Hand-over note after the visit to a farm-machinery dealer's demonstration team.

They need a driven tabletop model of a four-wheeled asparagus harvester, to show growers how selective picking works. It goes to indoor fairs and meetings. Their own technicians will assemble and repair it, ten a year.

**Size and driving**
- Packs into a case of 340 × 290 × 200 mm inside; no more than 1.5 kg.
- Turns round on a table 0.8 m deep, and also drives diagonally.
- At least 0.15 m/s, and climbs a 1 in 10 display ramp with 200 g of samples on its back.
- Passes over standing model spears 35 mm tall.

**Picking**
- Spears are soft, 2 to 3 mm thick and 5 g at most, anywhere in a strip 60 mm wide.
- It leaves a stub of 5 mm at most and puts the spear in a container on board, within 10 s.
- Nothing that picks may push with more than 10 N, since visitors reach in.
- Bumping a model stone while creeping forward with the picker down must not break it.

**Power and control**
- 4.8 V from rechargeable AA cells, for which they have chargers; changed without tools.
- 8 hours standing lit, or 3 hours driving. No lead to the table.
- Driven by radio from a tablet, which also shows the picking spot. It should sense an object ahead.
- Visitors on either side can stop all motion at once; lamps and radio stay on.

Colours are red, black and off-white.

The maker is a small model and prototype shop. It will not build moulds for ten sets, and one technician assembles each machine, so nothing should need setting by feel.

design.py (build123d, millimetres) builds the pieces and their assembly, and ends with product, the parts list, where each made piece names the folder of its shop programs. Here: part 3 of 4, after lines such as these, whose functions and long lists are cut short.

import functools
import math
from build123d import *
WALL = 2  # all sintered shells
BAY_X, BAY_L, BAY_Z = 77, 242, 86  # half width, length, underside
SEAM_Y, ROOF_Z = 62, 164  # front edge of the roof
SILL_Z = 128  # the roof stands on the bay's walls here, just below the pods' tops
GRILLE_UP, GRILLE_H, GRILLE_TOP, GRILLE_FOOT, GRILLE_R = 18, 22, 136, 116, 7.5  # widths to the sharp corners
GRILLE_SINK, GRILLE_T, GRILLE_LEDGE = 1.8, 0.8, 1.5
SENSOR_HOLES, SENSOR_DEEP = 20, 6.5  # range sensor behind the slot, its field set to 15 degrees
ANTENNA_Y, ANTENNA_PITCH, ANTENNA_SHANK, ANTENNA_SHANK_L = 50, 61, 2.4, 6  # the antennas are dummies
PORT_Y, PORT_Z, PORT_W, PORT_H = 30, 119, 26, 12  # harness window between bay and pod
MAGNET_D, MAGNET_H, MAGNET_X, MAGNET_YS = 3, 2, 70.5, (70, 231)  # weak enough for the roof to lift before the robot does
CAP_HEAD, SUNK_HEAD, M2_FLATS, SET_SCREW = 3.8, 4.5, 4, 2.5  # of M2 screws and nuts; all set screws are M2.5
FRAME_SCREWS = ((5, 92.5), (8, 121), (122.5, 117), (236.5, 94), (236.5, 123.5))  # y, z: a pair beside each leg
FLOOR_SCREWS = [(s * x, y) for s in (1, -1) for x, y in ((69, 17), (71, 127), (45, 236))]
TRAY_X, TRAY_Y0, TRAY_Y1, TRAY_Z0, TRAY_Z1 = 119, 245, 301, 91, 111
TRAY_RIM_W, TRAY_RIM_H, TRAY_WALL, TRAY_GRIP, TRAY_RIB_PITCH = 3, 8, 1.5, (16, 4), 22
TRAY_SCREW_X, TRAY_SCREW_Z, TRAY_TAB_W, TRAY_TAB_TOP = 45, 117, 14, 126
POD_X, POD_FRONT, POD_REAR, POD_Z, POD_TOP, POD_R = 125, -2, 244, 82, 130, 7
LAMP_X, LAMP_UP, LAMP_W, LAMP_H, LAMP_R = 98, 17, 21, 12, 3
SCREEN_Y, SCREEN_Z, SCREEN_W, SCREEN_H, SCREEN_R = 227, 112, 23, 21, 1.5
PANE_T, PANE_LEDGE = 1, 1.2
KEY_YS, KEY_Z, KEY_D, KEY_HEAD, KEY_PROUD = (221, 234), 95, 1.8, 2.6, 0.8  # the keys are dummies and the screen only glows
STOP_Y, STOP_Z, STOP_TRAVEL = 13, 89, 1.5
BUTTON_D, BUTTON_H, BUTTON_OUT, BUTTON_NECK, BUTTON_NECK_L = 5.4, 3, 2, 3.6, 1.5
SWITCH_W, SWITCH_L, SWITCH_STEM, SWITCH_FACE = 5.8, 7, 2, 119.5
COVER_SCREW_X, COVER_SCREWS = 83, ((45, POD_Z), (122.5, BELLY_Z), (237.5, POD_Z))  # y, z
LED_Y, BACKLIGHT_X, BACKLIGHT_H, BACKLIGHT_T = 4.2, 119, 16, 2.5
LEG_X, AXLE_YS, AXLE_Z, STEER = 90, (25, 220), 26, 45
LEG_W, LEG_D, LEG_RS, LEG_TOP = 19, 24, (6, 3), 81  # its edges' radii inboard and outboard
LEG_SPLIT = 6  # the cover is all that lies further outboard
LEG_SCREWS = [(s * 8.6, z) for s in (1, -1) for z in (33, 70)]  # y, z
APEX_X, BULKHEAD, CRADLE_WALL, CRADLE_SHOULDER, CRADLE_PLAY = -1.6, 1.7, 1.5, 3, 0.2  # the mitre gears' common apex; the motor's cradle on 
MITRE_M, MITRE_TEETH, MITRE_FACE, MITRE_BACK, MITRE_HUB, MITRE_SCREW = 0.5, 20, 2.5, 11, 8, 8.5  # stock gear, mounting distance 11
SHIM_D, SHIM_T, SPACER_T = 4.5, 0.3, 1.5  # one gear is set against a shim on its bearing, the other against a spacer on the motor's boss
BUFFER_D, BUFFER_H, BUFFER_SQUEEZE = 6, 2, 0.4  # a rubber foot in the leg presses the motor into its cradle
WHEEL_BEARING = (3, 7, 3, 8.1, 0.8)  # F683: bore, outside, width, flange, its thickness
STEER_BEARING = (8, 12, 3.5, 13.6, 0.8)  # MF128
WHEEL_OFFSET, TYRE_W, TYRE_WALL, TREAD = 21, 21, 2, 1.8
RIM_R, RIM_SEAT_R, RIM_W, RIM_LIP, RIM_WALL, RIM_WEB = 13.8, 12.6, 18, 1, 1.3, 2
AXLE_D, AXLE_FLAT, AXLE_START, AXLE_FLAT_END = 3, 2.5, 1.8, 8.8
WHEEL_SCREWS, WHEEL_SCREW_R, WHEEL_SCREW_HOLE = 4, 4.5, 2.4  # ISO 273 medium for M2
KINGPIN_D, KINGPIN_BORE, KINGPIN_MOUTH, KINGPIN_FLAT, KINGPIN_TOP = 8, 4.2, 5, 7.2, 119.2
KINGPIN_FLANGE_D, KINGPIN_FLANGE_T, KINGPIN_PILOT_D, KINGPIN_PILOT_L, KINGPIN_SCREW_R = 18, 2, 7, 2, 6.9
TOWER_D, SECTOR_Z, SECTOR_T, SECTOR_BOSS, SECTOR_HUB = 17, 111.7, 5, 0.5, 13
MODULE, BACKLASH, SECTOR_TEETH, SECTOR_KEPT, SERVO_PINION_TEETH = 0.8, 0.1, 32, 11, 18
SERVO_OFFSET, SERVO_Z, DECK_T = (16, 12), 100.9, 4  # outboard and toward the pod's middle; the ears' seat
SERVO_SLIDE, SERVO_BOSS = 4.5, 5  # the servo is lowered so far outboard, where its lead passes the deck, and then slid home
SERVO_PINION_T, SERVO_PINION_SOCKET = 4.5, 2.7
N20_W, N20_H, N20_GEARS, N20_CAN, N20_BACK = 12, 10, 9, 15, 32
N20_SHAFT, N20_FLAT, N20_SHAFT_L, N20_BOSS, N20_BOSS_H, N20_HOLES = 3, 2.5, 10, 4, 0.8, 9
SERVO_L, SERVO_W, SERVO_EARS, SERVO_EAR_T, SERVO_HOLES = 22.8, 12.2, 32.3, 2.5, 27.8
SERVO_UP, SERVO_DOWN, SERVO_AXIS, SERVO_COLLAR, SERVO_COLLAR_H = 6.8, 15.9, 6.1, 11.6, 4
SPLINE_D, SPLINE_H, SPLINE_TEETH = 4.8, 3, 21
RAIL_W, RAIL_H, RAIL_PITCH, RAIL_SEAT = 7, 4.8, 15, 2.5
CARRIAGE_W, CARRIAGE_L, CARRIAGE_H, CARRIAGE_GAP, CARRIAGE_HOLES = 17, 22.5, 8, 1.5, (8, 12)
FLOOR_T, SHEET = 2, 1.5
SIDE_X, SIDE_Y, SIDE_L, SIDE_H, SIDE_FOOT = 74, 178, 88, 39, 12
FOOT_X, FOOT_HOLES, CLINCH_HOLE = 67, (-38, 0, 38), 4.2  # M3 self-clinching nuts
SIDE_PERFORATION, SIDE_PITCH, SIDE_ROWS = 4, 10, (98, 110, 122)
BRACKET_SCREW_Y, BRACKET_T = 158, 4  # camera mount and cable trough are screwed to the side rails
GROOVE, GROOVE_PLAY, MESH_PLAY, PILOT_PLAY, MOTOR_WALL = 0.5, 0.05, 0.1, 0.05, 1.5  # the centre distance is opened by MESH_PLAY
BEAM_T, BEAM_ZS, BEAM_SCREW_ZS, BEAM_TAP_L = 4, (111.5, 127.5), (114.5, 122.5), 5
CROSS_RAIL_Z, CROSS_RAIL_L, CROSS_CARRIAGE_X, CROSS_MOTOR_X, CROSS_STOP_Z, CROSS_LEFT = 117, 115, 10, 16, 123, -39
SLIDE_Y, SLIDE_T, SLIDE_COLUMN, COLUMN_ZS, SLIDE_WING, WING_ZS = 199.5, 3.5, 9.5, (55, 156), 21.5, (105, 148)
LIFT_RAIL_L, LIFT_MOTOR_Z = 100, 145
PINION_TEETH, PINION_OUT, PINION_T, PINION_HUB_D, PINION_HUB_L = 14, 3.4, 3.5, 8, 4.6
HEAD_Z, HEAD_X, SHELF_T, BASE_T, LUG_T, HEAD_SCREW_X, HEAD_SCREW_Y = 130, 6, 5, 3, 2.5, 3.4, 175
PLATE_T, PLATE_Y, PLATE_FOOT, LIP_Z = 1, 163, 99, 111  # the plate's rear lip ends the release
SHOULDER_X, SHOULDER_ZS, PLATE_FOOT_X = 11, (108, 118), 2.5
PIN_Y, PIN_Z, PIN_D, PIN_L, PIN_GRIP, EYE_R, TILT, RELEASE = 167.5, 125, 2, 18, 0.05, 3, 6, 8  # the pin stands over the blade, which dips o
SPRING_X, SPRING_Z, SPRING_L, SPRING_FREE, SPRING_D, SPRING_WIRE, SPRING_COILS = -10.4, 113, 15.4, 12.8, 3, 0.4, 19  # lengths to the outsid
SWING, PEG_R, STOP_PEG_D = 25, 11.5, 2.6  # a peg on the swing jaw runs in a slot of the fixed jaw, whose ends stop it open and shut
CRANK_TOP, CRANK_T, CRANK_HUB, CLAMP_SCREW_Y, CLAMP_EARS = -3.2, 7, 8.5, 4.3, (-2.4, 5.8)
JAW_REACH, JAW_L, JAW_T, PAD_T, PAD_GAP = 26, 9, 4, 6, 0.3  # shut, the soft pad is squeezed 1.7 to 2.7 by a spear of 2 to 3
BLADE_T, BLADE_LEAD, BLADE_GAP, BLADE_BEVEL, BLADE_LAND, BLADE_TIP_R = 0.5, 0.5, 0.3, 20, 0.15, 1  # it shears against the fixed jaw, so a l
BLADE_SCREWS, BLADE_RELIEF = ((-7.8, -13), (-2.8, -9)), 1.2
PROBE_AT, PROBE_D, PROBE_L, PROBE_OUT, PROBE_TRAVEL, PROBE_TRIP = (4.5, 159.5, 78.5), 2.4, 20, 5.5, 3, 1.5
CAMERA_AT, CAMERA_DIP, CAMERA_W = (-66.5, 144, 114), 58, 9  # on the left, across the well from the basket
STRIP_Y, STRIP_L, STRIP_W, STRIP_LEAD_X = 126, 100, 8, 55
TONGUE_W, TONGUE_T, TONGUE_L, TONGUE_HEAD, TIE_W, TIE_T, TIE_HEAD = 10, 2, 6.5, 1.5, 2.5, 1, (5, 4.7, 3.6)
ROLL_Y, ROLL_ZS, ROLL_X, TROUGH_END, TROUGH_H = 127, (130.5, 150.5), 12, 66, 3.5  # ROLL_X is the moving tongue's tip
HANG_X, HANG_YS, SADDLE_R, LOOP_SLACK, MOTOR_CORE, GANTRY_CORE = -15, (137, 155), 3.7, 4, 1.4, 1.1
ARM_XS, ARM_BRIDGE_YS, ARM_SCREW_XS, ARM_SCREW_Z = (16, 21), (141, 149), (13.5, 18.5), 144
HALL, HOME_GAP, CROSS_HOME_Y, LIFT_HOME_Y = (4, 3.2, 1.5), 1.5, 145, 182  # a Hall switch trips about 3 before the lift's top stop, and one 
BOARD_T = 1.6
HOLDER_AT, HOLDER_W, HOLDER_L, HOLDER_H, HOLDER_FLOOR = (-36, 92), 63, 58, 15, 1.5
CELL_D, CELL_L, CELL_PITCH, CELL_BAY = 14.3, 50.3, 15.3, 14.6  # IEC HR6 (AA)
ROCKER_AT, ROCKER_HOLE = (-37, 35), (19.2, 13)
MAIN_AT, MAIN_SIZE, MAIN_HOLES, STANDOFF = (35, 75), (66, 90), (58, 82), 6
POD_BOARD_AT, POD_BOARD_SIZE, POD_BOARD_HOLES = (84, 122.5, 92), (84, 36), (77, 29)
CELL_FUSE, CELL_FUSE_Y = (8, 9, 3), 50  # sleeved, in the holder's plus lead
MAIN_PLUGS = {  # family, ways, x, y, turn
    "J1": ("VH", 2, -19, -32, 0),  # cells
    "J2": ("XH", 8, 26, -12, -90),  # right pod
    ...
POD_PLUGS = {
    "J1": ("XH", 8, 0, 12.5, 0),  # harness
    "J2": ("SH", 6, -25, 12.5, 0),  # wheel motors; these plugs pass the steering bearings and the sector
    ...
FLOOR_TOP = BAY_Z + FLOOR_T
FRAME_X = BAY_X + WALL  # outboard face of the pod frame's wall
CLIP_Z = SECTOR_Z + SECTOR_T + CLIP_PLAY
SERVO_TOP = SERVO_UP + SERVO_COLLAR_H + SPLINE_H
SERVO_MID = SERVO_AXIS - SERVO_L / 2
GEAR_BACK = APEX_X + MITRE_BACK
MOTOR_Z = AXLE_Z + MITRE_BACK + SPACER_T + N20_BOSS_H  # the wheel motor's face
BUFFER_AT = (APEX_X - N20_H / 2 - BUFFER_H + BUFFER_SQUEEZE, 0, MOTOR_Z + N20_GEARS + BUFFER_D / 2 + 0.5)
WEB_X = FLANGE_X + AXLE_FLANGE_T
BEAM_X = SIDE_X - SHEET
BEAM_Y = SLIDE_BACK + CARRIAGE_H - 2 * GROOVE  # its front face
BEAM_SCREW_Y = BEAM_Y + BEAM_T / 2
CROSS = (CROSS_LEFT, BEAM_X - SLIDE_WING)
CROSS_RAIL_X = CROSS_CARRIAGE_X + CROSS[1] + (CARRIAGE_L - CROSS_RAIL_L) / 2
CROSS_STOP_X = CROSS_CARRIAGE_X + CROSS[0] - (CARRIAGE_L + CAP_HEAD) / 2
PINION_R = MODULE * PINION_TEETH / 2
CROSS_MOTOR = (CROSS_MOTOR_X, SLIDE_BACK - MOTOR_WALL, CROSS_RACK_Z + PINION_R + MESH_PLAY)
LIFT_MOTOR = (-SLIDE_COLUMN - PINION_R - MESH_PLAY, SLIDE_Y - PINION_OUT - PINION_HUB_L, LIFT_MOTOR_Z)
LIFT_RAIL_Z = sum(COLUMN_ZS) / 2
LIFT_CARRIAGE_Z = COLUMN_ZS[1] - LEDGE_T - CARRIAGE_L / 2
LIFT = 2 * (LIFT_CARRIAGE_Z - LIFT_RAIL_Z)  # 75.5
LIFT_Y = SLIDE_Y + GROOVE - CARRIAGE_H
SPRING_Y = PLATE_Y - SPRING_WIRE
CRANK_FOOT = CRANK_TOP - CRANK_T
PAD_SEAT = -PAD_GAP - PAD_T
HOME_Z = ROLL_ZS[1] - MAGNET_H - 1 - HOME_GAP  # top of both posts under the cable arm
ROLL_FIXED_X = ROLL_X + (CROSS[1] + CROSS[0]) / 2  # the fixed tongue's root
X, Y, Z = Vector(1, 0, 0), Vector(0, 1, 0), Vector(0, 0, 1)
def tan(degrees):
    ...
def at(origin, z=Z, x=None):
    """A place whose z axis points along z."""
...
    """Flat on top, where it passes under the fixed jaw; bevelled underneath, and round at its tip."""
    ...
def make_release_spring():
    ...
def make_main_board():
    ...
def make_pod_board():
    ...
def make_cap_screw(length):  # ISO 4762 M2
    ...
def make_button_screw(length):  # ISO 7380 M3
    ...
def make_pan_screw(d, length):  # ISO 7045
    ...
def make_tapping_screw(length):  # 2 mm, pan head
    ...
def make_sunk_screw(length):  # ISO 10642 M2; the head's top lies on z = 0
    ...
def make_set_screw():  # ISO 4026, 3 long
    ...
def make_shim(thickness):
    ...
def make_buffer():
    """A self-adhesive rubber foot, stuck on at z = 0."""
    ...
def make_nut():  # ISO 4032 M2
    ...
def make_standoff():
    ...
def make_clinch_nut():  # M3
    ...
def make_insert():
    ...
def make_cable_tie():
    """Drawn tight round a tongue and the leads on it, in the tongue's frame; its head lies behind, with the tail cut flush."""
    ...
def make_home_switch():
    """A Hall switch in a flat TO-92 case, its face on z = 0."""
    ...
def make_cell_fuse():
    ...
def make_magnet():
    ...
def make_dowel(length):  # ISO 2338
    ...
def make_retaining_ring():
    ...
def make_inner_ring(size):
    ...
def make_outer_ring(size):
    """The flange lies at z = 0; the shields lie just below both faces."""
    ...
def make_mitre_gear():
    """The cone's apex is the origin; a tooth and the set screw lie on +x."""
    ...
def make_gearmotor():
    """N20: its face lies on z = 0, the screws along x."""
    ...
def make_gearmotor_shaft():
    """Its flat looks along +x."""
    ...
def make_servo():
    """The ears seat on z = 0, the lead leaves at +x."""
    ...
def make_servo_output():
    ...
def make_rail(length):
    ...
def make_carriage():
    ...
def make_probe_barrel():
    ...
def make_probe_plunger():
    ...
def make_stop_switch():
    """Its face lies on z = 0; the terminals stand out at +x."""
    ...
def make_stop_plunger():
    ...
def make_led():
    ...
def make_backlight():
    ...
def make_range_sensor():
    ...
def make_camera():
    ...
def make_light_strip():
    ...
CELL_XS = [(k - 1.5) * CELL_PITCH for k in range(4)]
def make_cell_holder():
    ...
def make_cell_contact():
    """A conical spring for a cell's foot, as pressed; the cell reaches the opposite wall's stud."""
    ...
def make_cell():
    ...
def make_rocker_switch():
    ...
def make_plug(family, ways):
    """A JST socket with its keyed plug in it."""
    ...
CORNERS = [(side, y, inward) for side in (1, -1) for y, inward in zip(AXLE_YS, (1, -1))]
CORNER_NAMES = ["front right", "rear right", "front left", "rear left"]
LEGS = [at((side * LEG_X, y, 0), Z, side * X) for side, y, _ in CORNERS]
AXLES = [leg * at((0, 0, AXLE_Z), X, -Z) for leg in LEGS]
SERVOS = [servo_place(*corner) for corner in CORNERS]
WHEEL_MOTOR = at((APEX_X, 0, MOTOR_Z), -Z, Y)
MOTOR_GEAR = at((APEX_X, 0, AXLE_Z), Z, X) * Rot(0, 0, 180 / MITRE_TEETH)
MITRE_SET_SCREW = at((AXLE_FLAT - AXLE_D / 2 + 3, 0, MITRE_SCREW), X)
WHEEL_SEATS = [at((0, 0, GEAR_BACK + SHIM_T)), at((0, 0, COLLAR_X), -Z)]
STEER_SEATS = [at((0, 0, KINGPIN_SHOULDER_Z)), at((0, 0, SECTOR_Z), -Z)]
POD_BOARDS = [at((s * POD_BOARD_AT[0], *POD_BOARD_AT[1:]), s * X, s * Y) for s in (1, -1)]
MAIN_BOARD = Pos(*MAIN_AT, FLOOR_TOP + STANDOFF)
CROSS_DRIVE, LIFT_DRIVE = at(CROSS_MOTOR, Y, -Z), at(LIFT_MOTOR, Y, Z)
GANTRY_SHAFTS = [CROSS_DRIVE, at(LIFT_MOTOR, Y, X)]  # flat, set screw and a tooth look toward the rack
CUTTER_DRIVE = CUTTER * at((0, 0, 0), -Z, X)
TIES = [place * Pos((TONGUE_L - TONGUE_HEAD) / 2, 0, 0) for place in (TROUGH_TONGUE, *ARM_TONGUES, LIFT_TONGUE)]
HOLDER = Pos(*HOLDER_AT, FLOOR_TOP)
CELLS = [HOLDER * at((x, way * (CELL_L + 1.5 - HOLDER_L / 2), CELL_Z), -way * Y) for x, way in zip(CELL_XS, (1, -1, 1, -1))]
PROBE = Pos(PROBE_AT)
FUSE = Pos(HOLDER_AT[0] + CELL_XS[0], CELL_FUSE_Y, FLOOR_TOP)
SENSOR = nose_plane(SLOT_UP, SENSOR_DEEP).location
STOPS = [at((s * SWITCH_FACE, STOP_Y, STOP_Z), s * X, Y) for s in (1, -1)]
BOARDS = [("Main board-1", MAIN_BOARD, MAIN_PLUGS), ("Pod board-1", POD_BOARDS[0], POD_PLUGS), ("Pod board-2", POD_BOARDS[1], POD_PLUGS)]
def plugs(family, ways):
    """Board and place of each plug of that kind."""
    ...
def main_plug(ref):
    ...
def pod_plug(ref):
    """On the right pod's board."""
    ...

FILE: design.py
def lead(d, colours, *runs, side=1, flat=None):
    """One core of each colour, side by side along runs of (body, corners). A corner is bent to more than three diameters, or to the radius that follows its place.
    flat names a straight, and the way in which the cores lie beside each other there."""
    spread = (len(colours) - 1) / 2
    path = [(body, Vector(side * x, y, z), radius[0] if radius else (3.3 + spread) * d) for body, points in runs for x, y, z, *radius in points]
    ways = [(b[1] - a[1]).normalized() for a, b in zip(path, path[1:])]
    carried = lambda vector, before, after: vector.rotate(Axis((0, 0, 0), before.cross(after)), before.get_angle(after)) if before.get_angle(after) > 0.1 else vector
    straight, across = flat or (0, ways[0].cross(ways[1]).normalized())
    for k in range(straight, 0, -1):
        across = carried(across, ways[k], ways[k - 1])
    through = [(*path[0][:2], ways[0], across)]
    for (body, corner, radius), before, after in zip(path[1:], ways, ways[1:]):
        back = radius * tan(before.get_angle(after) / 2)
        if back > 0.05:
            through.append((body, corner - before * back, before, across))
        across = carried(across, before, after)
        through.append((body, corner + after * back, after, across))
    through.append((*path[-1][:2], ways[-1], across))
    rounded = lambda vector: [round(v, 3) for v in vector]
    return [{"d": d, "finish": f"{colour} plastic", "through": [[body, rounded(p + aside * (k - spread) * d), rounded(way)] for body, p, way, aside in through]}
            for k, colour in enumerate(colours)]


PAIR, SENSE, SERVO_LEAD = ("red", "black"), ("yellow", "black"), ("brown", "red", "orange")
MOTOR_LEAD, DATA_LEAD, HARNESS = ("black", "grey"), ("red", "grey"), ("red", "black", "grey")  # the grey sleeve holds the signal wires


def pod_cables(side):
    servo_x, mid, loft_z = LEG_X + SERVO_OFFSET[0], POD_BOARD_AT[1], KINGPIN_TOP + 6.5
    stop, harness, feed = pod_plug("J8"), pod_plug("J1"), main_plug("J2" if side > 0 else "J3")
    feed = Vector(side * feed.X, feed.Y, feed.Z)
    out = lambda plug, x: (x, plug.Y, plug.Z)
    found = []
    for name, (_, y, inward), motor, servo in zip(CORNER_NAMES[1 - side:], CORNERS, ("J2", "J3"), ("J4", "J5")):
        motor, servo, edge, encoder = pod_plug(motor), pod_plug(servo), LEG_X + APEX_X + N20_H / 2, MOTOR_Z + N20_GEARS + N20_CAN + 2
        found += lead(MOTOR_CORE, MOTOR_LEAD, (f"{name} leg", [(edge, y, encoder), (edge, y, encoder + 6.5), (LEG_X, y, LEG_TOP - 3), (LEG_X, y, KINGPIN_TOP - 12)]),
                      ("chassis", [(LEG_X, y, loft_z), (servo_x, y + inward * 40, loft_z), (servo_x, motor.Y, loft_z), out(motor, servo_x), motor]), side=side)
        found += lead(1, SERVO_LEAD, ("chassis", [(servo_x, y + inward * (SERVO_OFFSET[1] + SERVO_AXIS), SERVO_Z - SERVO_DOWN + 4), out(servo, servo_x), servo]), side=side)
    lamp, screen, lane, switch = pod_plug("J6"), pod_plug("J7"), BACKLIGHT_X + BACKLIGHT_T / 2, SWITCH_FACE - 3.5
    return found + [
        *lead(0.8, PAIR, ("chassis", [(LAMP_X, LED_Y + 5, LAMP_Z), (LAMP_X, STOP_Y, LAMP_Z), (lane, STOP_Y, LAMP_Z + 8), out(lamp, lane), lamp]), side=side),
        *lead(0.8, PAIR, ("chassis", [(lane, SCREEN_Y - SCREEN_W / 2, SCREEN_Z), (lane, SCREEN_Y - 22, SCREEN_Z), out(screen, lane), screen]), side=side),
        *lead(0.8, SENSE, ("chassis", [(switch, STOP_Y + SWITCH_W / 2 + 2.5, STOP_Z), (switch, mid - 22, STOP_Z), out(stop, switch), stop]), side=side),
        *lead(1.6, HARNESS, ("chassis", [feed, (feed.X, feed.Y, PORT_Z + 2), (feed.X, PORT_Y + 6, PORT_Z + 2), (FRAME_X + 5, PORT_Y + 6, PORT_Z + 2), (FRAME_X + 5, 62, PORT_Z + 2),
                                         (113, 100, 110), out(harness, 113), harness]), side=side)]


def above(point, z):
    return Vector(point).X, Vector(point).Y, z


def bay_cables():
    cells, camera, light, sensor, cross_home = (main_plug(ref) for ref in ("J1", "J8", "J9", "J10", "J12"))
    tags = [Vector(ROCKER_AT[0] + u, ROCKER_AT[1], BAY_Z + 17.1) for u in (-3.5, 3.5)]
    plus, minus = [Vector(HOLDER_AT[0] + x, HOLDER_AT[1] - HOLDER_L / 2, FLOOR_TOP + 4) for x in (CELL_XS[0], CELL_XS[-1])]
    fuse_in, fuse_out = [(FUSE * Pos(0, s * CELL_FUSE[1] / 2, CELL_FUSE[2] / 2)).position for s in (1, -1)]
    camera_lead = CAMERA.from_local_coords((-CAMERA_W / 2, 0, 2.6))
    sensor_lead = (SENSOR * Pos(0, 0, -BOARD_T)).position
    home_lead = (CROSS_HOME * Pos(0, -HALL[1] / 2, -HALL[2] / 2)).position
    strip, notch = Vector(STRIP_L / 2, STRIP_Y, BAY_Z - 0.5), Vector(STRIP_LEAD_X, STRIP_Y, BAY_Z - 0.5)
    return [
        *lead(1.6, ["red"], ("chassis", [plus, plus - 2 * Y, fuse_in + 2 * Y, fuse_in])),
        *lead(1.6, ["red"], ("chassis", [fuse_out, fuse_out - 10 * Y, above(fuse_out - 10 * Y, 112), above(tags[0], 112), tags[0]])),
        *lead(1.6, ["red"], ("chassis", [tags[1], above(tags[1], 123), above(cells - 2 * X, 123), cells - 2 * X])),
        *lead(1.6, ["black"], ("chassis", [minus, minus - 10 * Y, above(minus - 10 * Y, 121), above(cells + 2 * X, 121), cells + 2 * X])),
        *lead(1.1, DATA_LEAD, ("chassis", [sensor_lead, sensor_lead + 12 * Y, above(sensor - 14 * Y, 114), above(sensor, 114), sensor])),
        *lead(1.1, DATA_LEAD, ("chassis", [camera_lead, camera_lead - 40 * Y, above(camera, camera_lead.Z), camera])),
        *lead(0.8, PAIR, ("chassis", [strip, notch, above(notch, 110), above(light, 110), light])),
        *lead(0.8, DATA_LEAD, ("chassis", [home_lead, home_lead - 6 * Y, above(home_lead - 6 * Y, 120), above(cross_home, 120), cross_home])),
    ]

def gantry_cables():
    """Five leads lie side by side in the cross loop, and three of them go on through the lift's."""
    roll_r, hang_r = (ROLL_ZS[1] - ROLL_ZS[0]) / 2, (HANG_YS[1] - HANG_YS[0] - GANTRY_CORE) / 2
    roll_end = ROLL_X + CROSS[1] / 2 + roll_r
    hang_end = HEAD_Z - TONGUE_L - (LIFT + LOOP_SLACK) / 2 - hang_r
    low, high, over, drop = ROLL_ZS[0] + GANTRY_CORE / 2, ROLL_ZS[1] + GANTRY_CORE / 2, HEAD_Z + 7.5, ROLL_FIXED_X - 16
    down, up = HANG_YS[0] + GANTRY_CORE / 2, HANG_YS[1] - GANTRY_CORE / 2

    def rolled(ref, d, colours, lane, turn, *runs):
        plug, y = main_plug(ref), ROLL_Y + lane
        return lead(d, colours, ("chassis", [plug, above(plug, 116), (drop, y, 116), (drop, y, low), (roll_end, y, low, roll_r - 0.1), (roll_end, y, high, roll_r - 0.1)]),
                    ("cross slide", [(ROLL_X, y, high), (turn, y, high)]), *runs, flat=(3, Y))

    def hung(ref, d, colours, lane, x, *runs):
        return rolled(ref, d, colours, lane, x, ("cross slide", [(x, down, high), (x, down, hang_end, hang_r - 0.1), (x, up, hang_end, hang_r - 0.1)]), ("lift", [(x, up, HEAD_Z - TONGUE_L)]), *runs)

    encoder = N20_GEARS + N20_CAN + 3  # from a motor's face to the back of its encoder's board
    lift_x, cutter_x, probe_x = (HANG_X + u for u in (-1.9, 0.3, 2.2))
    lift_end, cross_end = Vector(lift_x, LIFT_MOTOR[1] - encoder, LIFT_MOTOR_Z - 5), Vector(CROSS_MOTOR) + Vector(-3, -encoder, 5)
    cutter_end, probe_end = (CUTTER * Pos(-N20_W / 2, 0, encoder - 0.5)).position, Vector(PROBE_AT) + PROBE_L * Z
    home_end = (LIFT_HOME * Pos(0, -HALL[1] / 2, -HALL[2] / 2)).position
    return [
        *hung("J5", GANTRY_CORE, MOTOR_LEAD, -3.8, lift_x, ("lift", [(lift_x, up, lift_end.Z), lift_end])),
        *hung("J6", GANTRY_CORE, MOTOR_LEAD, -1.6, cutter_x, ("lift", [(cutter_x, up, over), (cutter_x, cutter_end.Y, over)]), ("cutter arm", [(cutter_x, cutter_end.Y, cutter_end.Z), cutter_end])),
        *hung("J7", 0.8, SENSE, 0.3, probe_x, ("lift", [(probe_x, up, over), (probe_end.X, up, over), (probe_end.X, up, PIN_Z)]), ("cutter arm", [above(probe_end, SHOULDER_ZS[0]), probe_end])),
        *rolled("J11", 0.8, DATA_LEAD, 1.9, 0, ("cross slide", [(0, ARM_BRIDGE_YS[1] + 5, high), home_end - 10 * Y, home_end])),
        *rolled("J4", GANTRY_CORE, MOTOR_LEAD, 3.8, 1.9, ("cross slide", [(1.9, ARM_BRIDGE_YS[0], high), (cross_end.X, ARM_BRIDGE_YS[1] - 3, high), (cross_end.X, ARM_BRIDGE_YS[1] + 5, high),
                                                                          cross_end - 7 * Y, cross_end])),
    ]


def copies(name, count, group=0):
    """The names of count copies; with group, the next ones."""
    return [f"{name}-{group * count + k + 1}" for k in range(count)]


def put(names, way, travel, **more):
    return {"put": [names] if isinstance(names, str) else names, "from": [round(v, 4) for v in Vector(way)], "travel": travel, **more}


def first(name):
    return {"put": [name]}


def group(name, *steps):
    return {"group": name, "steps": list(steps)}


def tapped(d, pitch, starts, way, depth):
    return [{"male": False, "d": d, "pitch": pitch, "from": list(Vector(p)), "to": list(Vector(p) + way * depth)} for p in starts]


def unit(name, material, finish, grams, **more):
    return {"bought": name, "material": material, "finish": finish, "grams": grams, **more}


if __name__ == "__main__":
    insert, magnet, mitre = make_insert(), make_magnet(), make_mitre_gear()
    motor, motor_shaft, carriage, pinion = make_gearmotor(), make_gearmotor_shaft(), make_carriage(), make_gantry_pinion()
    tapping, tapping_long, cap, sunk, motor_screw, set_screw = make_tapping_screw(6), make_tapping_screw(8), make_cap_screw(5), make_sunk_screw(5), make_pan_screw(1.6, 3), make_set_screw()
    each = lambda places, piece: [place * piece for place in places]
    on_legs = lambda *places: [leg * place for leg in LEGS for place in places]
    on_axles = lambda *places: [axle * place for axle in AXLES for place in places]
    upright = lambda spots, y, way: [at((x, y, z), way) for x, z in spots]
    both = (1, -1)
    frame_seats = lambda x: [at((s * x, y, z), s * X) for s in both for y, z in FRAME_SCREWS]
    cover_seats = lambda up: [at((s * COVER_SCREW_X, y, z + up), -Z) for s in both for y, z in COVER_SCREWS]
    magnet_seats = [Pos(s * MAGNET_X, y, SILL_Z) for s in both for y in MAGNET_YS]
    bracket_seats = lambda s: [at((s * (BEAM_X - BRACKET_T), BRACKET_SCREW_Y, z), -s * X) for z in SIDE_ROWS[1:]]
    wheel_screws = [Pos(0, 0, WEB_X + RIM_WEB) * place for place in PolarLocations(WHEEL_SCREW_R, WHEEL_SCREWS, 45)]
    servo_pinions = [at(servo.position + Z * (SERVO_TOP - SERVO_PINION_SOCKET), Z, leg.position - servo.position + Z * SERVO_Z) * Rot(0, 0, 180 / SERVO_PINION_TEETH) for leg, servo in zip(LEGS, SERVOS)]
    sectors = [leg * at((0, 0, SECTOR_Z + SECTOR_T / 2), side * inward * Z, X) for leg, (side, _, inward) in zip(LEGS, CORNERS)]

    assembly = Compound(children=[
        Location() * make_bay_shell(),  # Bay shell-1
        Location() * make_roof(),  # Roof-1
        Location() * make_tray(),  # Tray-1
        nose_plane(GRILLE_UP, GRILLE_SINK).location * make_grille(),  # Grille-1
        nose_plane(GRILLE_UP, GRILLE_SINK - GRILLE_T).location * make_badge(),  # Badge-1
        *each([Pos(s * ANTENNA_PITCH, ANTENNA_Y, ROOF_Z) for s in both], make_whip_antenna()),  # Whip antenna
        Pos(0, ANTENNA_Y, ROOF_Z) * make_stub_antenna(),  # Stub antenna-1
        SENSOR * make_range_sensor(),  # Range sensor-1
        *each([SENSOR * at((s * SENSOR_HOLES / 2, 0, -BOARD_T), -Z) for s in both], tapping),  # Sensor screw
        *each([seat * Pos(0, 0, -MAGNET_H) for seat in magnet_seats] + magnet_seats, magnet),  # Magnet
        *each(frame_seats(BAY_X), insert),  # Frame insert
        *each([at((x, y, FLOOR_TOP), -Z) for x, y in FLOOR_SCREWS], insert),  # Floor insert
        *each([at((s * TRAY_SCREW_X, BAY_L, TRAY_SCREW_Z), Y) for s in both], insert),  # Tray insert
        *each([at((s * TRAY_SCREW_X, TRAY_Y0 + TRAY_RIM_W, TRAY_SCREW_Z), Y) for s in both], make_button_screw(10)),  # Tray screw
        # pods
        Location() * make_right_pod_cover(),  # Right pod cover-1
        Location() * make_left_pod_cover(),  # Left pod cover-1
        Location() * make_right_pod_frame(),  # Right pod frame-1
        Location() * make_left_pod_frame(),  # Left pod frame-1
        *each(frame_seats(FRAME_X), make_button_screw(6)),  # Frame screw
        *each(cover_seats(WALL), insert),  # Cover insert
        *each(cover_seats(0), make_button_screw(6)),  # Cover screw
        *each([POD_NOSE.location * Pos(s * LAMP_X, LAMP_UP, -PANE_T) for s in both], make_headlight_lens()),  # Headlight lens
        *each([at((s * (POD_X - PANE_T), SCREEN_Y, SCREEN_Z), s * X, Y) for s in both], make_screen_pane()),  # Screen pane
        *each([at((s * POD_X, KEY_YS[0], KEY_Z), s * X) for s in both], make_screen_key()),  # Green key
        *each([at((s * POD_X, KEY_YS[1], KEY_Z), s * X) for s in both], make_screen_key()),  # Red key
        *each([at((s * (POD_X + BUTTON_OUT), STOP_Y, STOP_Z), s * X) for s in both], make_stop_button()),  # Stop button
        *each(STOPS, make_stop_switch()),  # Stop switch
        *each(STOPS, make_stop_plunger()),  # Stop plunger
        *each([at((s * LAMP_X, LED_Y + 1, LAMP_Z), -Y, X) for s in both], make_led()),  # Headlight LED
        *each([at((s * BACKLIGHT_X, SCREEN_Y, SCREEN_Z), s * X, Y) for s in both], make_backlight()),  # Screen backlight
        *each(POD_BOARDS, make_pod_board()),  # Pod board
        *each([board * Pos(u, v, BOARD_T) for board in POD_BOARDS for u, v in corners(POD_BOARD_HOLES)], tapping),  # Pod board screw
        # steering
        *each(SERVOS, make_servo()),  # Servo
        *each(SERVOS, make_servo_output()),  # Servo output
        *each([servo * Pos(SERVO_MID + s * SERVO_HOLES / 2, 0, SERVO_EAR_T) for servo in SERVOS for s in both], tapping_long),  # Servo screw
        *each(servo_pinions, make_steering_pinion()),  # Steering pinion
        *each([place * Pos(0, 0, SERVO_PINION_T) for place in servo_pinions], cap),  # Pinion screw
        *each(sectors, make_steering_sector()),  # Steering sector
        *each([sector * SECTOR_SCREW for sector in sectors], tapping_long),  # Sector screw
        *each(on_legs(Pos(0, 0, CLIP_Z) * Rot(0, 0, 180)), make_retaining_ring()),  # Retaining ring
        *each(on_legs(*STEER_SEATS), make_outer_ring(STEER_BEARING)),  # Steering bearing outer
        *each(on_legs(*STEER_SEATS), make_inner_ring(STEER_BEARING)),  # Steering bearing inner
        *each(on_legs(Pos(0, 0, LEG_TOP)), make_kingpin()),  # Kingpin
        *each(on_legs(*[Pos(0, s * KINGPIN_SCREW_R, LEG_TOP + KINGPIN_FLANGE_T) for s in both]), tapping),  # Kingpin screw
        # legs and wheels
        *each(LEGS, make_leg()),  # Leg
        *each(LEGS, make_leg_cover()),  # Leg cover
        *each(on_legs(*[at((LEG_SPLIT + 1.7, y, z), X) for y, z in LEG_SCREWS]), tapping),  # Leg screw
        *each(on_legs(WHEEL_MOTOR), motor),  # Wheel motor
        *each(on_legs(MOTOR_GEAR * at((0, 0, MOTOR_Z - AXLE_Z), -Z, X)), motor_shaft),  # Wheel motor shaft
        *each(on_legs(MOTOR_GEAR) + on_axles(Pos(0, 0, APEX_X)), mitre),  # Mitre gear
        *each(on_legs(MOTOR_GEAR * MITRE_SET_SCREW) + on_axles(Pos(0, 0, APEX_X) * MITRE_SET_SCREW), set_screw),  # Gear set screw
        *each(on_axles(Pos(0, 0, GEAR_BACK)), make_shim(SHIM_T)),  # Shim
        *each(on_legs(MOTOR_GEAR * Pos(0, 0, MITRE_BACK)), make_shim(SPACER_T)),  # Spacer
        *each(on_legs(at(BUFFER_AT, -X)), make_buffer()),  # Motor buffer
        *each(on_axles(*WHEEL_SEATS), make_outer_ring(WHEEL_BEARING)),  # Wheel bearing outer
        *each(on_axles(*WHEEL_SEATS), make_inner_ring(WHEEL_BEARING)),  # Wheel bearing inner
        *each(AXLES, make_axle()),  # Axle
        *each(on_axles(Pos(0, 0, WHEEL_OFFSET)), make_rim()),  # Rim
        *each([at((side * (LEG_X + WHEEL_OFFSET), y, AXLE_Z), X, -Z) for side, y, _ in CORNERS], make_tyre()),  # Tyre
        *each(on_axles(*wheel_screws), cap),  # Wheel screw
        # floor
        Pos(0, 0, BAY_Z) * make_floor(),  # Floor-1
        *each([at((x, y, BAY_Z), -Z) for x, y in FLOOR_SCREWS], make_button_screw(6)),  # Floor screw
        at((*ROCKER_AT, BAY_Z), -Z, X) * make_rocker_switch(),  # Power switch-1
        HOLDER * make_cell_holder(),  # Cell holder-1
        *each([cell * Pos(0, 0, CELL_L + 3 - HOLDER_L) for cell in CELLS], make_cell_contact()),  # Cell contact
        *each(CELLS, make_cell()),  # Cell
        *each([Pos(x, y, FLOOR_TOP + HOLDER_FLOOR) for x, y in HOLDER_SCREWS], make_pan_screw(2, 6)),  # Holder screw
        *each([at((x, y, BAY_Z), -Z) for x, y in HOLDER_SCREWS], make_nut()),  # Holder nut
        FUSE * make_cell_fuse(),  # Cell fuse-1
        MAIN_BOARD * make_main_board(),  # Main board-1
        *each([Pos(x, y, FLOOR_TOP) for x, y in MAIN_POSTS], make_standoff()),  # Standoff
        *each([at((x, y, z), way) for z, way in ((BAY_Z, -Z), (FLOOR_TOP + STANDOFF + BOARD_T, Z)) for x, y in MAIN_POSTS], make_pan_screw(2, 4)),  # Standoff screw
        *each([place for _, place in plugs("PH", 2)], make_plug("PH", 2)),  # PH2 plug
        *each([place for _, place in plugs("PH", 3)], make_plug("PH", 3)),  # PH3 plug
        *each([place for _, place in plugs("PH", 4)], make_plug("PH", 4)),  # PH4 plug
        *each([place for _, place in plugs("SH", 6)], make_plug("SH", 6)),  # SH6 plug
        *each([place for _, place in plugs("VH", 2)], make_plug("VH", 2)),  # VH2 plug
        *each([place for _, place in plugs("XH", 3)], make_plug("XH", 3)),  # XH3 plug
        *each([place for _, place in plugs("XH", 8)], make_plug("XH", 8)),  # XH8 plug
        at((0, STRIP_Y, BAY_Z), -Z, X) * make_light_strip(),  # Light strip-1
        Location() * make_basket(),  # Basket-1
        *each([Pos(x, y, z) for z in (BAY_Z, BAY_Z - MAGNET_H) for x, y in BASKET_MAGNETS], magnet),  # Basket magnet
        *each([at((x, y, BAY_Z), -Z) for x, y in FOOT_SCREWS], make_button_screw(6)),  # Foot screw
        # gantry
        *each([at((s * SIDE_X, SIDE_Y, FLOOR_TOP), -s * X, -s * Y) for s in both], make_side_rail()),  # Side rail
        *each([Pos(x, y, FLOOR_TOP + SHEET) for x, y in FOOT_SCREWS], make_clinch_nut()),  # Clinch nut
        Location() * make_camera_mount(),  # Camera mount-1
        CAMERA.location * make_camera(),  # Camera-1
        Location() * make_cable_trough(),  # Cable trough-1
        *each(bracket_seats(1) + bracket_seats(-1), tapping),  # Bracket screw
        Location() * make_beam(),  # Beam-1
        *each([at((s * SIDE_X, BEAM_SCREW_Y, z), s * X) for s in both for z in BEAM_SCREW_ZS], sunk),  # Beam screw
        at((CROSS_RAIL_X, BEAM_Y + GROOVE, CROSS_RAIL_Z), -Y, X) * make_rail(CROSS_RAIL_L),  # Cross rail-1
        at((CROSS_CARRIAGE_X, BEAM_Y + GROOVE, CROSS_RAIL_Z), -Y, X) * carriage,  # Cross carriage-1
        *each(upright(CROSS_RAIL_SCREWS, BEAM_Y + GROOVE - RAIL_SEAT, -Y), cap),  # Cross rail screw
        at((CROSS_STOP_X, BEAM_Y, CROSS_STOP_Z), -Y) * cap,  # Cross stop screw-1
        Location() * make_cross_slide(),  # Cross slide-1
        *each(upright(CROSS_CARRIAGE_SCREWS, SLIDE_Y, -Y), sunk),  # Cross slide screw
        CROSS_DRIVE * motor,  # Cross motor-1
        GANTRY_SHAFTS[0] * motor_shaft,  # Cross motor shaft-1
        *each([drive * Pos(s * N20_HOLES / 2, 0, MOTOR_WALL) for drive in (CROSS_DRIVE, LIFT_DRIVE, CUTTER_DRIVE) for s in both], motor_screw),  # Motor screw
        *each([shaft * at((0, 0, PINION_OUT + PINION_HUB_L + PINION_T), -Z, X) for shaft in GANTRY_SHAFTS], pinion),  # Gantry pinion
        *each([shaft * at((N20_FLAT - N20_SHAFT / 2 + 3, 0, PINION_OUT + PINION_HUB_L / 2), X) for shaft in GANTRY_SHAFTS], set_screw),  # Pinion set screw
        at((0, SLIDE_Y + GROOVE, LIFT_RAIL_Z), -Y, Z) * make_rail(LIFT_RAIL_L),  # Lift rail-1
        at((0, SLIDE_Y + GROOVE, LIFT_CARRIAGE_Z), -Y, Z) * carriage,  # Lift carriage-1
        *each(upright(LIFT_RAIL_SCREWS, SLIDE_Y + GROOVE - RAIL_SEAT, -Y), cap),  # Lift rail screw
        Location() * make_cable_arm(),  # Cable arm-1
        *each(upright(ARM_SCREWS, SLIDE_Y - WALL, -Y), cap),  # Arm screw
        *each(TIES, make_cable_tie()),  # Cable tie
        *each([CROSS_HOME, LIFT_HOME], make_home_switch()),  # Home switch
        *each([Pos(ARM_XS[0], CROSS_HOME_Y, HOME_Z + HOME_GAP), Pos(0, LIFT_HOME_Y, HOME_Z - MAGNET_H)], magnet),  # Home magnet
        # picker
        Location() * make_lift_slide(),  # Lift slide-1
        *each(upright(LIFT_CARRIAGE_SCREWS, LIFT_Y - BASE_T, -Y), cap),  # Lift slide screw
        *each([LIFT_DRIVE, CUTTER_DRIVE], motor),  # Picker motor
        *each([GANTRY_SHAFTS[1], CUTTER_DRIVE], motor_shaft),  # Picker motor shaft
        Location() * make_picker_plate(),  # Picker plate-1
        *each([at((s * HEAD_SCREW_X, HEAD_SCREW_Y, HEAD_Z - PLATE_T), -Z) for s in both], tapping),  # Head screw
        CUTTER * make_fixed_jaw(),  # Fixed jaw-1
        PROBE * make_probe_barrel(),  # Probe barrel-1
        PROBE * make_probe_plunger(),  # Probe plunger-1
        at((-PIN_L / 2, PIN_Y, PIN_Z), X) * make_dowel(PIN_L),  # Release pin-1
        at((SPRING_X, SPRING_Y, SPRING_Z), Y, X) * make_release_spring(),  # Release spring-1
        CUTTER * make_swing_jaw(),  # Swing jaw-1
        CUTTER * at((CLAMP_EARS[0], CLAMP_SCREW_Y, CRANK_FOOT + CRANK_T / 2), -X) * tapping_long,  # Clamp screw-1
        CUTTER * at((PAD_SEAT, JAW_L / 2 - JAW_REACH, CRANK_FOOT + CRANK_T / 2), X, Y) * make_jaw_pad(),  # Jaw pad-1
        CUTTER * Pos(0, 0, CRANK_FOOT - BLADE_T) * make_blade(),  # Blade-1
        *each([CUTTER * at((x, y, CRANK_FOOT - BLADE_T), -Z) for x, y in BLADE_SCREWS], tapping),  # Blade screw
    ])

    # ------------------------------------------------------------ pieces
    made = lambda material, finish, *names, **more: {name: {"folder": name.lower().replace(" ", "_"), "material": material, "finish": finish, **more} for name in names}
    standard = lambda size, *names, **more: {name: {"bought": size, **more} for name in names}
    n20, servo_name = "micro metal gear motor N20, 6 V, {} rpm, encoder".format, "hobby servo micro 13 g, metal gears, 0.18 N m"
    probe_name = f"sprung switching probe 2.4 x 20, 3 mm travel, switches at {PROBE_TRIP}"
    stop_name, holder_name = "latching push switch 5.8 x 5.8, break contact, 3.5 N to press, 30 V 0.1 A", "battery holder 4 x AA, 58 x 63 x 15, leads, 4.8 V"
    gearmotors = {"Wheel motor": 100, "Cross motor": 100, "Picker motor": 60}
    rail_name = "profile rail and carriage miniature 7, standard, {} long, 0.98 kN".format
    carriage_threads = tapped(2, 0.4, [(x, y, CARRIAGE_H) for x, y in corners(CARRIAGE_HOLES)], -Z, 2.5)
    plug_amps = {"SH": 1, "PH": 2, "XH": 3, "VH": 10}
    plug_kinds = sorted({tuple(row[:2]) for row in (*MAIN_PLUGS.values(), *POD_PLUGS.values())})
    pieces = {
        **made("PA12", "#e8100c paint", "Bay shell", "Tray"),
        **made("PA12", "#0a0a0a paint", "Roof"),
        **made("PA12", "#f1eee0 paint", "Right pod cover", "Left pod cover"),
        **made("PA12", "white plastic", "Right pod frame", "Left pod frame", "Steering sector"),
        **made("PA12", "#0a0a0a paint", "Leg", "Leg cover"),
        **made("PA12", "#8a929c plastic", "Lift slide", "Fixed jaw", "Swing jaw", "Camera mount", "Basket", "Cable arm", "Cable trough"),
        **made("resin", "#f1eee0 paint", "Rim"),
        **made("resin", "#2c5a34 paint", "Green key", folder="screen_key"),
        **made("resin", "#b0281e paint", "Red key", folder="screen_key"),
        **made("stainless steel 304", "stainless steel", "Grille", "Badge", "Picker plate"),
        **made("stainless steel 303", "stainless steel", "Axle"),
        **made("stainless steel 420", "steel", "Blade"),
        **made("stainless steel 304", "stainless steel", "Release spring"),
        **made("acrylic", "#f4faff plastic", "Headlight lens"),
        **made("acrylic", "#cfeaff plastic", "Screen pane"),
        **made("acetal (POM)", "#d8231c plastic", "Stop button"),
        **made("acetal (POM)", "black plastic", "Steering pinion"),
        **made("brass C360", "black paint", "Whip antenna", "Stub antenna"),
        **made("brass C360", "brass", "Gantry pinion"),
        **made("aluminium 6061-T6", "aluminium", "Kingpin", "Beam", "Cross slide"),
        **made("aluminium 5052-H32", "aluminium", "Side rail"),
        **made("ABS", "black plastic", "Floor"),
        **made("foam", "#e4d5ae foam", "Jaw pad"),
        **made("FR4", "green plastic", "Main board", "Pod board"),
        **standard("TAPPING 2x6", "Sensor screw", "Pod board screw", "Kingpin screw", "Leg screw", "Bracket screw", "Head screw", "Blade screw"),
        **standard("TAPPING 2x8", "Servo screw", "Sector screw", "Clamp screw"),
        **standard("ISO7380 M3x6", "Frame screw", "Cover screw", "Floor screw", "Foot screw"), **standard("ISO7380 M3x10", "Tray screw"),
        **standard("ISO4762 M2x5", "Wheel screw", "Pinion screw", "Cross rail screw", "Cross stop screw", "Lift rail screw", "Lift slide screw", "Arm screw"),
        **standard("ISO10642 M2x5", "Beam screw", "Cross slide screw"),
        **standard("ISO7045 M1.6x3", "Motor screw"), **standard("ISO7045 M2x4", "Standoff screw"), **standard("ISO7045 M2x6", "Holder screw"),
        **standard("ISO4026 M2.5x3", "Gear set screw", "Pinion set screw"),
        **standard("ISO4032 M2", "Holder nut"), **standard("CLINCH M3", "Clinch nut"),
        **standard("INSERT M3x4", "Frame insert", "Floor insert", "Tray insert", "Cover insert"),
        **standard(f"ISO2338 {PIN_D}x{PIN_L}", "Release pin"), **standard(f"FOOT {BUFFER_D}x{BUFFER_H}", "Motor buffer"),
        **standard("DIN6799 6", "Retaining ring"), **standard(f"MAGNET {MAGNET_D}x{MAGNET_H}", "Magnet", "Basket magnet", "Home magnet"), **standard("LED 3", "Headlight LED", finish="white plastic"),
        **standard("SWITCH rocker", "Power switch"),
        "Cell": unit("AA cell HR6, NiMH, 1.2 V 2500 mAh", "steel", "green plastic", 30),
        "Cell fuse": unit("resettable fuse, radial, 2 A hold, 16 V, sleeved", "epoxy", "yellow plastic", 0.4),
        "Tyre": unit("model tractor tyre 52 x 21, hollow, chevron tread, for a rim of 25", "rubber", "black rubber", 14.8),
        **{name: unit(n20(rpm), "steel", "zinc steel", 10.5, threads=tapped(1.6, 0.35, [(s * N20_HOLES / 2, 0, 0) for s in both], -Z, 1.5)) for name, rpm in gearmotors.items()},
        **{f"{name} shaft": unit(n20(rpm), "steel", "steel", 1.5) for name, rpm in gearmotors.items()},
        "Servo": unit(servo_name, "pa6, glass-filled", "black plastic", 12.7),

        "Servo output": unit(servo_name, "brass", "brass", 0.7, threads=tapped(2, 0.4, [(0, 0, SERVO_TOP)], -Z, SPLINE_H + 1)),
        "Mitre gear": unit("mitre gear, module 0.5, 20 teeth, bore 3, mounting distance 11", "brass", "brass", 2.7, threads=tapped(SET_SCREW, 0.45, [(MITRE_HUB / 2, 0, MITRE_SCREW)], -X, (MITRE_HUB - AXLE_D) / 2)),
        **{f"{use} bearing {ring}": unit(f"flanged ball bearing {size}", "bearing steel", "steel", grams * share)
           for use, size, grams in (("Steering", "MF128ZZ 8 x 12 x 3.5", 1.2), ("Wheel", "F683ZZ 3 x 7 x 3", 0.5)) for ring, share in (("outer", 0.7), ("inner", 0.3))},
        **{f"{use} rail": unit(rail_name(length), "bearing steel", "ground steel", round(0.22 * length)) for use, length in (("Cross", CROSS_RAIL_L), ("Lift", LIFT_RAIL_L))},
        **{f"{use} carriage": unit(rail_name(length), "bearing steel", "ground steel", 10, threads=carriage_threads) for use, length in (("Cross", CROSS_RAIL_L), ("Lift", LIFT_RAIL_L))},
        "Probe barrel": unit(probe_name, "brass", "nickel", 0.5), "Probe plunger": unit(probe_name, "steel", "blackened steel", 0.1),
        "Stop switch": unit(stop_name, "pa6", "grey plastic", 0.3), "Stop plunger": unit(stop_name, "pom", "white plastic", 0.05),
        "Cell holder": unit(holder_name, "pp", "black plastic", 12), "Cell contact": unit(holder_name, "spring steel, nickel plated", "nickel", 0.3, flexible=True),
        "Standoff": unit("hexagon standoff M2 x 6, female-female, 4 across flats, brass", "brass", "brass", 0.6, threads=tapped(2, 0.4, [(0, 0, 0)], Z, STANDOFF)),
        "Shim": unit("shim ring 3 x 4.5 x 0.3", "stainless steel", "stainless steel", 0.02), "Spacer": unit("spacer ring 3 x 4.5 x 1.5, brass", "brass", "brass", 0.11),
        "Cable tie": unit("cable tie 2.5 x 100, nylon, 80 N", "pa6", "white plastic", 0.15, flexible=True),
        "Home switch": unit("Hall switch DRV5023AJ, flat TO-92, 3.3 V 3 mA", "epoxy", "black plastic", 0.1),
        "Screen backlight": unit("LED backlight panel 23 x 16, blue-white, 3 V 10 mA", "acrylic", "#cfeaff plastic", 1.1),
        "Light strip": unit("self-adhesive LED strip 100 x 8, blue, 5 V 30 mA", "polyimide", "#5c8cff plastic", 1.5),
        "Range sensor": unit("time-of-flight range sensor module VL53L1X, 3.3 V 20 mA", "FR4", "blue plastic", 0.8),
        "Camera": unit("serial camera module 9 x 9, 3.3 V 40 mA", "pc", "black plastic", 0.8),
        **{f"{family}{ways} plug": unit(f"JST {family} socket with plug, {ways}-way, {plug_amps[family]} A", "pa6", "white plastic", round(0.12 * ways, 2)) for family, ways in plug_kinds},
    }

    # ------------------------------------------------------------ corners: bodies, joints, drives and their assembly
    # Screws in metal threads are set with medium thread locker, but for those of the next line.
    # The screws that pass the ABS floor go in dry, with a nylon patch.
    # The bearings' inner rings are push fits, shut in between shoulders.
    n20_rated, n20_peak, n20_rpm = 0.03, 0.096, 80  # at 4.8 V
    cross_peak, picker_rated, picker_peak, picker_rpm = 0.035, 0.045, 0.05, 48  # their bridges limit these three motors to 0.13 A
    servo_peak, servo_speed, mesh = 0.18, 600, 0.9
    steer_ratio = SECTOR_TEETH / SERVO_PINION_TEETH
    bodies, joints, couples, driven, joins, order, fitted = {"chassis": ["Bay shell-1"]}, [], [], [], [], [], []
    hinge = lambda name, on, moves, point, axis, **more: {"name": name, "type": "hinge", "on": on, "moves": moves, "at": list(Vector(point)), "axis": list(axis), **more}
    slide = lambda *words, **more: {**hinge(*words, **more), "type": "slide"}
    for k, (name, (side, y, inward)) in enumerate(zip(CORNER_NAMES, CORNERS)):
        own = lambda piece, count=1: copies(piece, count, k)
        one = lambda piece: own(piece)[0]
        frame, out = "Right pod frame-1" if side > 0 else "Left pod frame-1", side * X
        gears, gear_screws = ([f"{piece}-{k + 1 + j * len(CORNERS)}" for j in (0, 1)] for piece in ("Mitre gear", "Gear set screw"))
        steer_rings, wheel_rings = (list(zip(own(f"{use} bearing outer", 2), own(f"{use} bearing inner", 2))) for use in ("Steering", "Wheel"))
        bodies[f"{name} leg"] = [*map(one, ("Leg", "Leg cover", "Wheel motor", "Motor buffer", "Kingpin", "Steering sector", "Sector screw", "Retaining ring")), *own("Leg screw", 4), *own("Kingpin screw", 2),
                                 *own("Steering bearing inner", 2), *own("Wheel bearing outer", 2)]
        bodies[f"{name} wheel"] = [*map(one, ("Axle", "Rim", "Tyre", "Shim")), gears[1], gear_screws[1], *own("Wheel screw", 4), *own("Wheel bearing inner", 2)]
        bodies[f"{name} motor shaft"] = [one("Wheel motor shaft"), one("Spacer"), gears[0], gear_screws[0]]
        bodies[f"{name} servo output"] = [*map(one, ("Servo output", "Steering pinion", "Pinion screw"))]
        joints += [hinge(f"{name} steering", "chassis", f"{name} leg", (side * LEG_X, y, LEG_TOP), Z, range=[-STEER, STEER]),
                   hinge(f"{name} wheel", f"{name} leg", f"{name} wheel", (side * (LEG_X + WHEEL_OFFSET), y, AXLE_Z), X),
                   hinge(f"{name} motor", f"{name} leg", f"{name} motor shaft", (side * (LEG_X + APEX_X), y, MOTOR_Z), Z),
                   hinge(f"{name} servo", "chassis", f"{name} servo output", SERVOS[k].position, Z)]
        couples += [{"follows": f"{name} motor", "drive": f"{name} wheel", "ratio": -side, "between": gears},
                    {"follows": f"{name} servo", "drive": f"{name} steering", "ratio": -steer_ratio, "between": [one("Steering pinion"), one("Steering sector")]}]
        driven += [{"joint": f"{name} wheel", "by": [one("Wheel motor"), one("Wheel motor shaft")], "rated": n20_rated * mesh, "peak": n20_peak * mesh, "speed": 6 * n20_rpm},
                   {"joint": f"{name} steering", "by": [one("Servo"), one("Servo output")], "rated": servo_peak / 3 * steer_ratio * mesh, "peak": servo_peak * steer_ratio * mesh, "speed": servo_speed / steer_ratio}]
        joins += [[one("Tyre"), one("Rim"), "glue"], [one("Motor buffer"), one("Leg"), "glue"], [one("Steering pinion"), one("Servo output"), "press"], [one("Retaining ring"), one("Kingpin"), "snap"],
                  [one("Steering sector"), one("Kingpin"), "clamp"], *[[outer, frame, "press"] for outer, _ in steer_rings], *[[outer, one("Leg cover"), "press"] for outer, _ in wheel_rings]]
        order += [
            group(f"{name} drive", {"put": [one("Wheel motor"), one("Wheel motor shaft")]}, put(one("Spacer"), -Z, 12), put(gears[0], -Z, 12), put(gear_screws[0], (LEGS[k] * MOTOR_GEAR).x_axis.direction, 6)),
            group(f"{name} hub", first(one("Leg cover")), put(list(wheel_rings[0]), -out, 22), put(list(wheel_rings[1]), out, 8), put(one("Axle"), out, 25),
                  put(one("Shim"), -out, 20), put(gears[1], -out, 20), put(gear_screws[1], -Z, 14), put(f"@{name} drive", -out, 18)),
            group(f"{name} wheel", first(one("Rim")), put(one("Tyre"), -out, 25)),
            group(f"{name} leg", first(one("Leg")), put(one("Motor buffer"), out, 18), put(f"@{name} hub", out, 18), put(own("Leg screw", 4), out, 10), put(one("Kingpin"), Z, 6),
                  put(own("Kingpin screw", 2), Z, 10), put(f"@{name} wheel", out, 20), put(own("Wheel screw", 4), out, 14)),
        ]
        fitted.append([put(list(steer_rings[0]), -Z, 8), put(list(steer_rings[1]), Z, 8), {"put": [one("Servo"), one("Servo output")], "path": [[side * SERVO_SLIDE, 0, 0], [0, 0, 30]]}, put(own("Servo screw", 2), Z, 15),
                       put(f"@{name} leg", -Z, 45), put(one("Steering sector"), Z, 12), put(one("Sector screw"), (sectors[k] * SECTOR_SCREW).z_axis.direction, 10),
                       put(one("Retaining ring"), out, 9), put(one("Steering pinion"), Z, 10), put(one("Pinion screw"), Z, 10)])

    # ------------------------------------------------------------ pods
    plug_names = lambda board: [f"{family}{ways} plug-{k + 1}" for family, ways in plug_kinds for k, (on, _) in enumerate(plugs(family, ways)) if on == board]
    joins += [[plug, board, "solder"] for board, _, _ in BOARDS for plug in plug_names(board)]
    for k, (side, hand) in enumerate(((1, "Right"), (-1, "Left"))):
        own = lambda piece, count=1: copies(piece, count, k)
        one = lambda piece: own(piece)[0]
        frame, cover, out = f"{hand} pod frame-1", f"{hand} pod cover-1", side * X
        bodies[f"{hand.lower()} stop button"] = [one("Stop plunger"), one("Stop button")]
        joints.append(slide(f"{hand.lower()} stop", "chassis", f"{hand.lower()} stop button", STOPS[k].position, -out, range=[0, STOP_TRAVEL], holds_by=[one("Stop plunger"), one("Stop switch")]))
        joins += [[one("Stop button"), one("Stop plunger"), "press"], *[[name, frame, "press"] for name in own("Cover insert", 3)],
                  *[[one(piece), frame, "glue"] for piece in ("Stop switch", "Headlight LED", "Screen backlight")],
                  *[[one(piece), cover, "glue"] for piece in ("Headlight lens", "Screen pane", "Green key", "Red key")]]
        order += [
            group(f"{hand} board", first(one("Pod board")), put(plug_names(one("Pod board")), out, 8)),
            group(f"{hand} pod", first(frame), put(own("Cover insert", 3), -Z, 8), {"put": [one("Headlight LED")], "path": [[0, 4.5, 0], [0, 0, 40]]}, put([one("Stop switch"), one("Stop plunger")], out, 12),
                  put(one("Stop button"), out, 10), put(one("Screen backlight"), out, 8), *fitted[2 * k], *fitted[2 * k + 1], put(f"@{hand} board", out, 40), put(own("Pod board screw", 4), out, 15)),
            group(f"{hand} cover", first(cover), put(one("Headlight lens"), NOSE.z_dir, 6), put([one("Screen pane"), one("Green key"), one("Red key")], out, 6)),
        ]

    # ------------------------------------------------------------ gantry and picker
    tilted = CUTTER.z_axis.direction
    lift_screws, cross_screws = copies("Lift rail screw", len(LIFT_RAIL_SCREWS)), copies("Cross rail screw", len(CROSS_RAIL_SCREWS))
    cross_motor, lift_motor, cutter_motor = ["Cross motor-1", "Cross motor shaft-1"], ["Picker motor-1", "Picker motor shaft-1"], ["Picker motor-2", "Picker motor shaft-2"]
    bodies.update({
        "cross slide": ["Cross slide-1", "Cross carriage-1", "Lift rail-1", cross_motor[0], "Cable arm-1", "Cable tie-2", "Cable tie-3", "Home switch-2", "Home magnet-1",
                        *copies("Cross slide screw", 4), *copies("Motor screw", 2), *copies("Arm screw", 2), *lift_screws],
        "cross motor shaft": [cross_motor[1], "Gantry pinion-1", "Pinion set screw-1"],
        "lift motor shaft": [lift_motor[1], "Gantry pinion-2", "Pinion set screw-2"],
        "lift": ["Lift slide-1", "Lift carriage-1", lift_motor[0], "Picker plate-1", "Release pin-1", "Release spring-1", "Cable tie-4", "Home magnet-2",
                 *copies("Lift slide screw", 4), *copies("Motor screw", 2, 1), *copies("Head screw", 2)],
        "cutter arm": ["Fixed jaw-1", "Probe barrel-1", cutter_motor[0], *copies("Motor screw", 2, 2)],
        "cutter": [cutter_motor[1], "Swing jaw-1", "Clamp screw-1", "Jaw pad-1", "Blade-1", *copies("Blade screw", 2)],
        "probe": ["Probe plunger-1"],
    })
    # The edge leads the pad by less than a spear's radius, so the spear slips off it as the jaw opens over the basket, at 50 degrees a second.
    # At power-up the lift rises to its home switch, the gantry crosses to its own, and the jaw shuts on its stop.
    # The picker is lowered from -39 to 32, and travels on to the basket only while the lift's home switch is on; each range is listed by itself
    joints += [
        slide("cross", "chassis", "cross slide", (CROSS_CARRIAGE_X, BEAM_Y, CROSS_RAIL_Z), X, range=list(CROSS)),
        hinge("cross motor", "cross slide", "cross motor shaft", CROSS_MOTOR, Y),
        slide("lift", "cross slide", "lift", (0, SLIDE_Y, LIFT_CARRIAGE_Z), -Z, range=[0, LIFT]),
        hinge("lift motor", "lift", "lift motor shaft", LIFT_MOTOR, -Y),
        hinge("release", "lift", "cutter arm", (0, PIN_Y, PIN_Z), X, range=[0, RELEASE]),
        hinge("cutter", "cutter arm", "cutter", CUTTER.position, tilted, range=[-SWING, 0]),
        slide("probe", "cutter arm", "probe", PROBE_AT, Z, range=[0, PROBE_TRAVEL], holds_by="load"),
    ]
    for k, (axis, rack, by, rated, peak, rpm) in enumerate((("cross", "Beam-1", cross_motor, n20_rated, cross_peak, n20_rpm), ("lift", "Cross slide-1", lift_motor, picker_rated, picker_peak, picker_rpm)), 1):
        couples.append({"follows": f"{axis} motor", "drive": axis, "ratio": math.degrees(1 / PINION_R), "between": [f"Gantry pinion-{k}", rack]})
        driven.append({"joint": axis, "by": by, "rated": 1000 * rated * mesh / PINION_R, "peak": 1000 * peak * mesh / PINION_R, "speed": rpm * math.pi * PINION_R / 30})
    driven.append({"joint": "cutter", "by": cutter_motor, "rated": picker_rated, "peak": picker_peak, "speed": 6 * picker_rpm})
    joins += [
        ["Release pin-1", "Lift slide-1", "press"], ["Swing jaw-1", cutter_motor[1], "clamp"],
        ["Jaw pad-1", "Swing jaw-1", "glue"], ["Probe barrel-1", "Fixed jaw-1", "glue"], ["Camera-1", "Camera mount-1", "glue"], ["Light strip-1", "Floor-1", "glue"], ["Cell fuse-1", "Floor-1", "glue"],
        ["Home switch-1", "Cable trough-1", "glue"], ["Home switch-2", "Cable arm-1", "glue"], ["Home magnet-1", "Cable arm-1", "glue"], ["Home magnet-2", "Lift slide-1", "glue"],
        *[[*pair, "tie"] for pair in zip(copies("Cable tie", 4), ("Cable trough-1", "Cable arm-1", "Cable arm-1", "Lift slide-1"))],
        *[[name, host, "glue"] for k, host in enumerate(("Floor-1", "Basket-1")) for name in copies("Basket magnet", 2, k)],
        *[[*pair, "magnet"] for pair in zip(copies("Basket magnet", 2), copies("Basket magnet", 2, 1))],
        *[[name, f"Side rail-{k + 1}", "press"] for k in (0, 1) for name in copies("Clinch nut", len(FOOT_HOLES), k)],
        ["Power switch-1", "Floor-1", "snap"], ["Grille-1", "Bay shell-1", "glue"], ["Badge-1", "Grille-1", "glue"],
        *[[name, "Bay shell-1", "glue"] for name in ["Stub antenna-1", *copies("Whip antenna", 2), *copies("Magnet", 4)]],
        *[[name, "Roof-1", "glue"] for name in copies("Magnet", 4, 1)], *[[*pair, "magnet"] for pair in zip(copies("Magnet", 4), copies("Magnet", 4, 1))],
        *[[name, "Bay shell-1", "press"] for name in copies("Frame insert", 2 * len(FRAME_SCREWS)) + copies("Floor insert", 6) + copies("Tray insert", 2)],
        *[[name, "Cell holder-1", "snap"] for name in copies("Cell", 4)],
    ]
    order += [
        group("crank", first("Swing jaw-1"), put("Jaw pad-1", X, 8), put("Blade-1", -tilted, 5), put(copies("Blade screw", 2), -tilted, 8)),
        group("cutter", first("Fixed jaw-1"), put(["Probe barrel-1", "Probe plunger-1"], -Z, 25), put(cutter_motor, tilted, 50), put(copies("Motor screw", 2, 2), -tilted, 6),
              put("@crank", -tilted, 15), put("Clamp screw-1", -X, 10)),
        group("picker", first("Lift slide-1"), put("Home magnet-2", Z, 5), put(lift_motor, -Y, 20), put(copies("Motor screw", 2, 1), Y, 6), put("Gantry pinion-2", Y, 10), put("Pinion set screw-2", X, 4),
              put("Picker plate-1", -Z, 15), put(copies("Head screw", 2), -Z, 8), put("@cutter", -Z, 50), put("Release pin-1", X, 22), put("Release spring-1", -X, 8)),
        group("cross slide", first("Cross slide-1"), put(["Lift rail-1", "Lift carriage-1"], -Y, 12),
              put(lift_screws[:2], -Y, 10), put(lift_screws[2:], -Y, 10, aside={"Lift carriage-1": [0, 0, -20]}),
              put(cross_motor, -Y, 15), put(copies("Motor screw", 2), Y, 6), put("Gantry pinion-1", Y, 10), put("Pinion set screw-1", -Z, 4)),
        group("cable arm", first("Cable arm-1"), put("Home switch-2", Z, 5), put("Home magnet-1", -Z, 5)),
        group("trough", first("Cable trough-1"), put("Home switch-1", Z, 5)),
        group("camera", first("Camera mount-1"), put("Camera-1", CAMERA.z_dir, 6)),
        *[group(f"side rail {k + 1}", first(f"Side rail-{k + 1}"), put(copies("Clinch nut", len(FOOT_HOLES), k), Z, 5), put(borne, inward, 10), put(copies("Bracket screw", 2, k), inward, 8))
          for k, (borne, inward) in enumerate((("@trough", -X), ("@camera", X)))],
        group("gantry", first("Beam-1"), put(["Cross rail-1", "Cross carriage-1"], -Y, 12),
              put(cross_screws, -Y, 10), put("Cross stop screw-1", -Y, 8),
              put("@cross slide", -Y, 15), put(copies("Cross slide screw", 4), -Y, 8), put("@picker", -Y, 20), put(copies("Lift slide screw", 4), -Y, 8),
              put("@cable arm", Z, 15), put(copies("Arm screw", 2), -Y, 8),
              put("@side rail 1", X, 15), put("@side rail 2", -X, 15), put(copies("Beam screw", 2), X, 8), put(copies("Beam screw", 2, 1), -X, 8), {"put": copies("Cable tie", 4), "in_place": "tied"}),
        group("basket", first("Basket-1"), put(copies("Basket magnet", 2, 1), Z, 5)),
        group("main board", first("Main board-1"), put(plug_names("Main board-1"), Z, 8)),
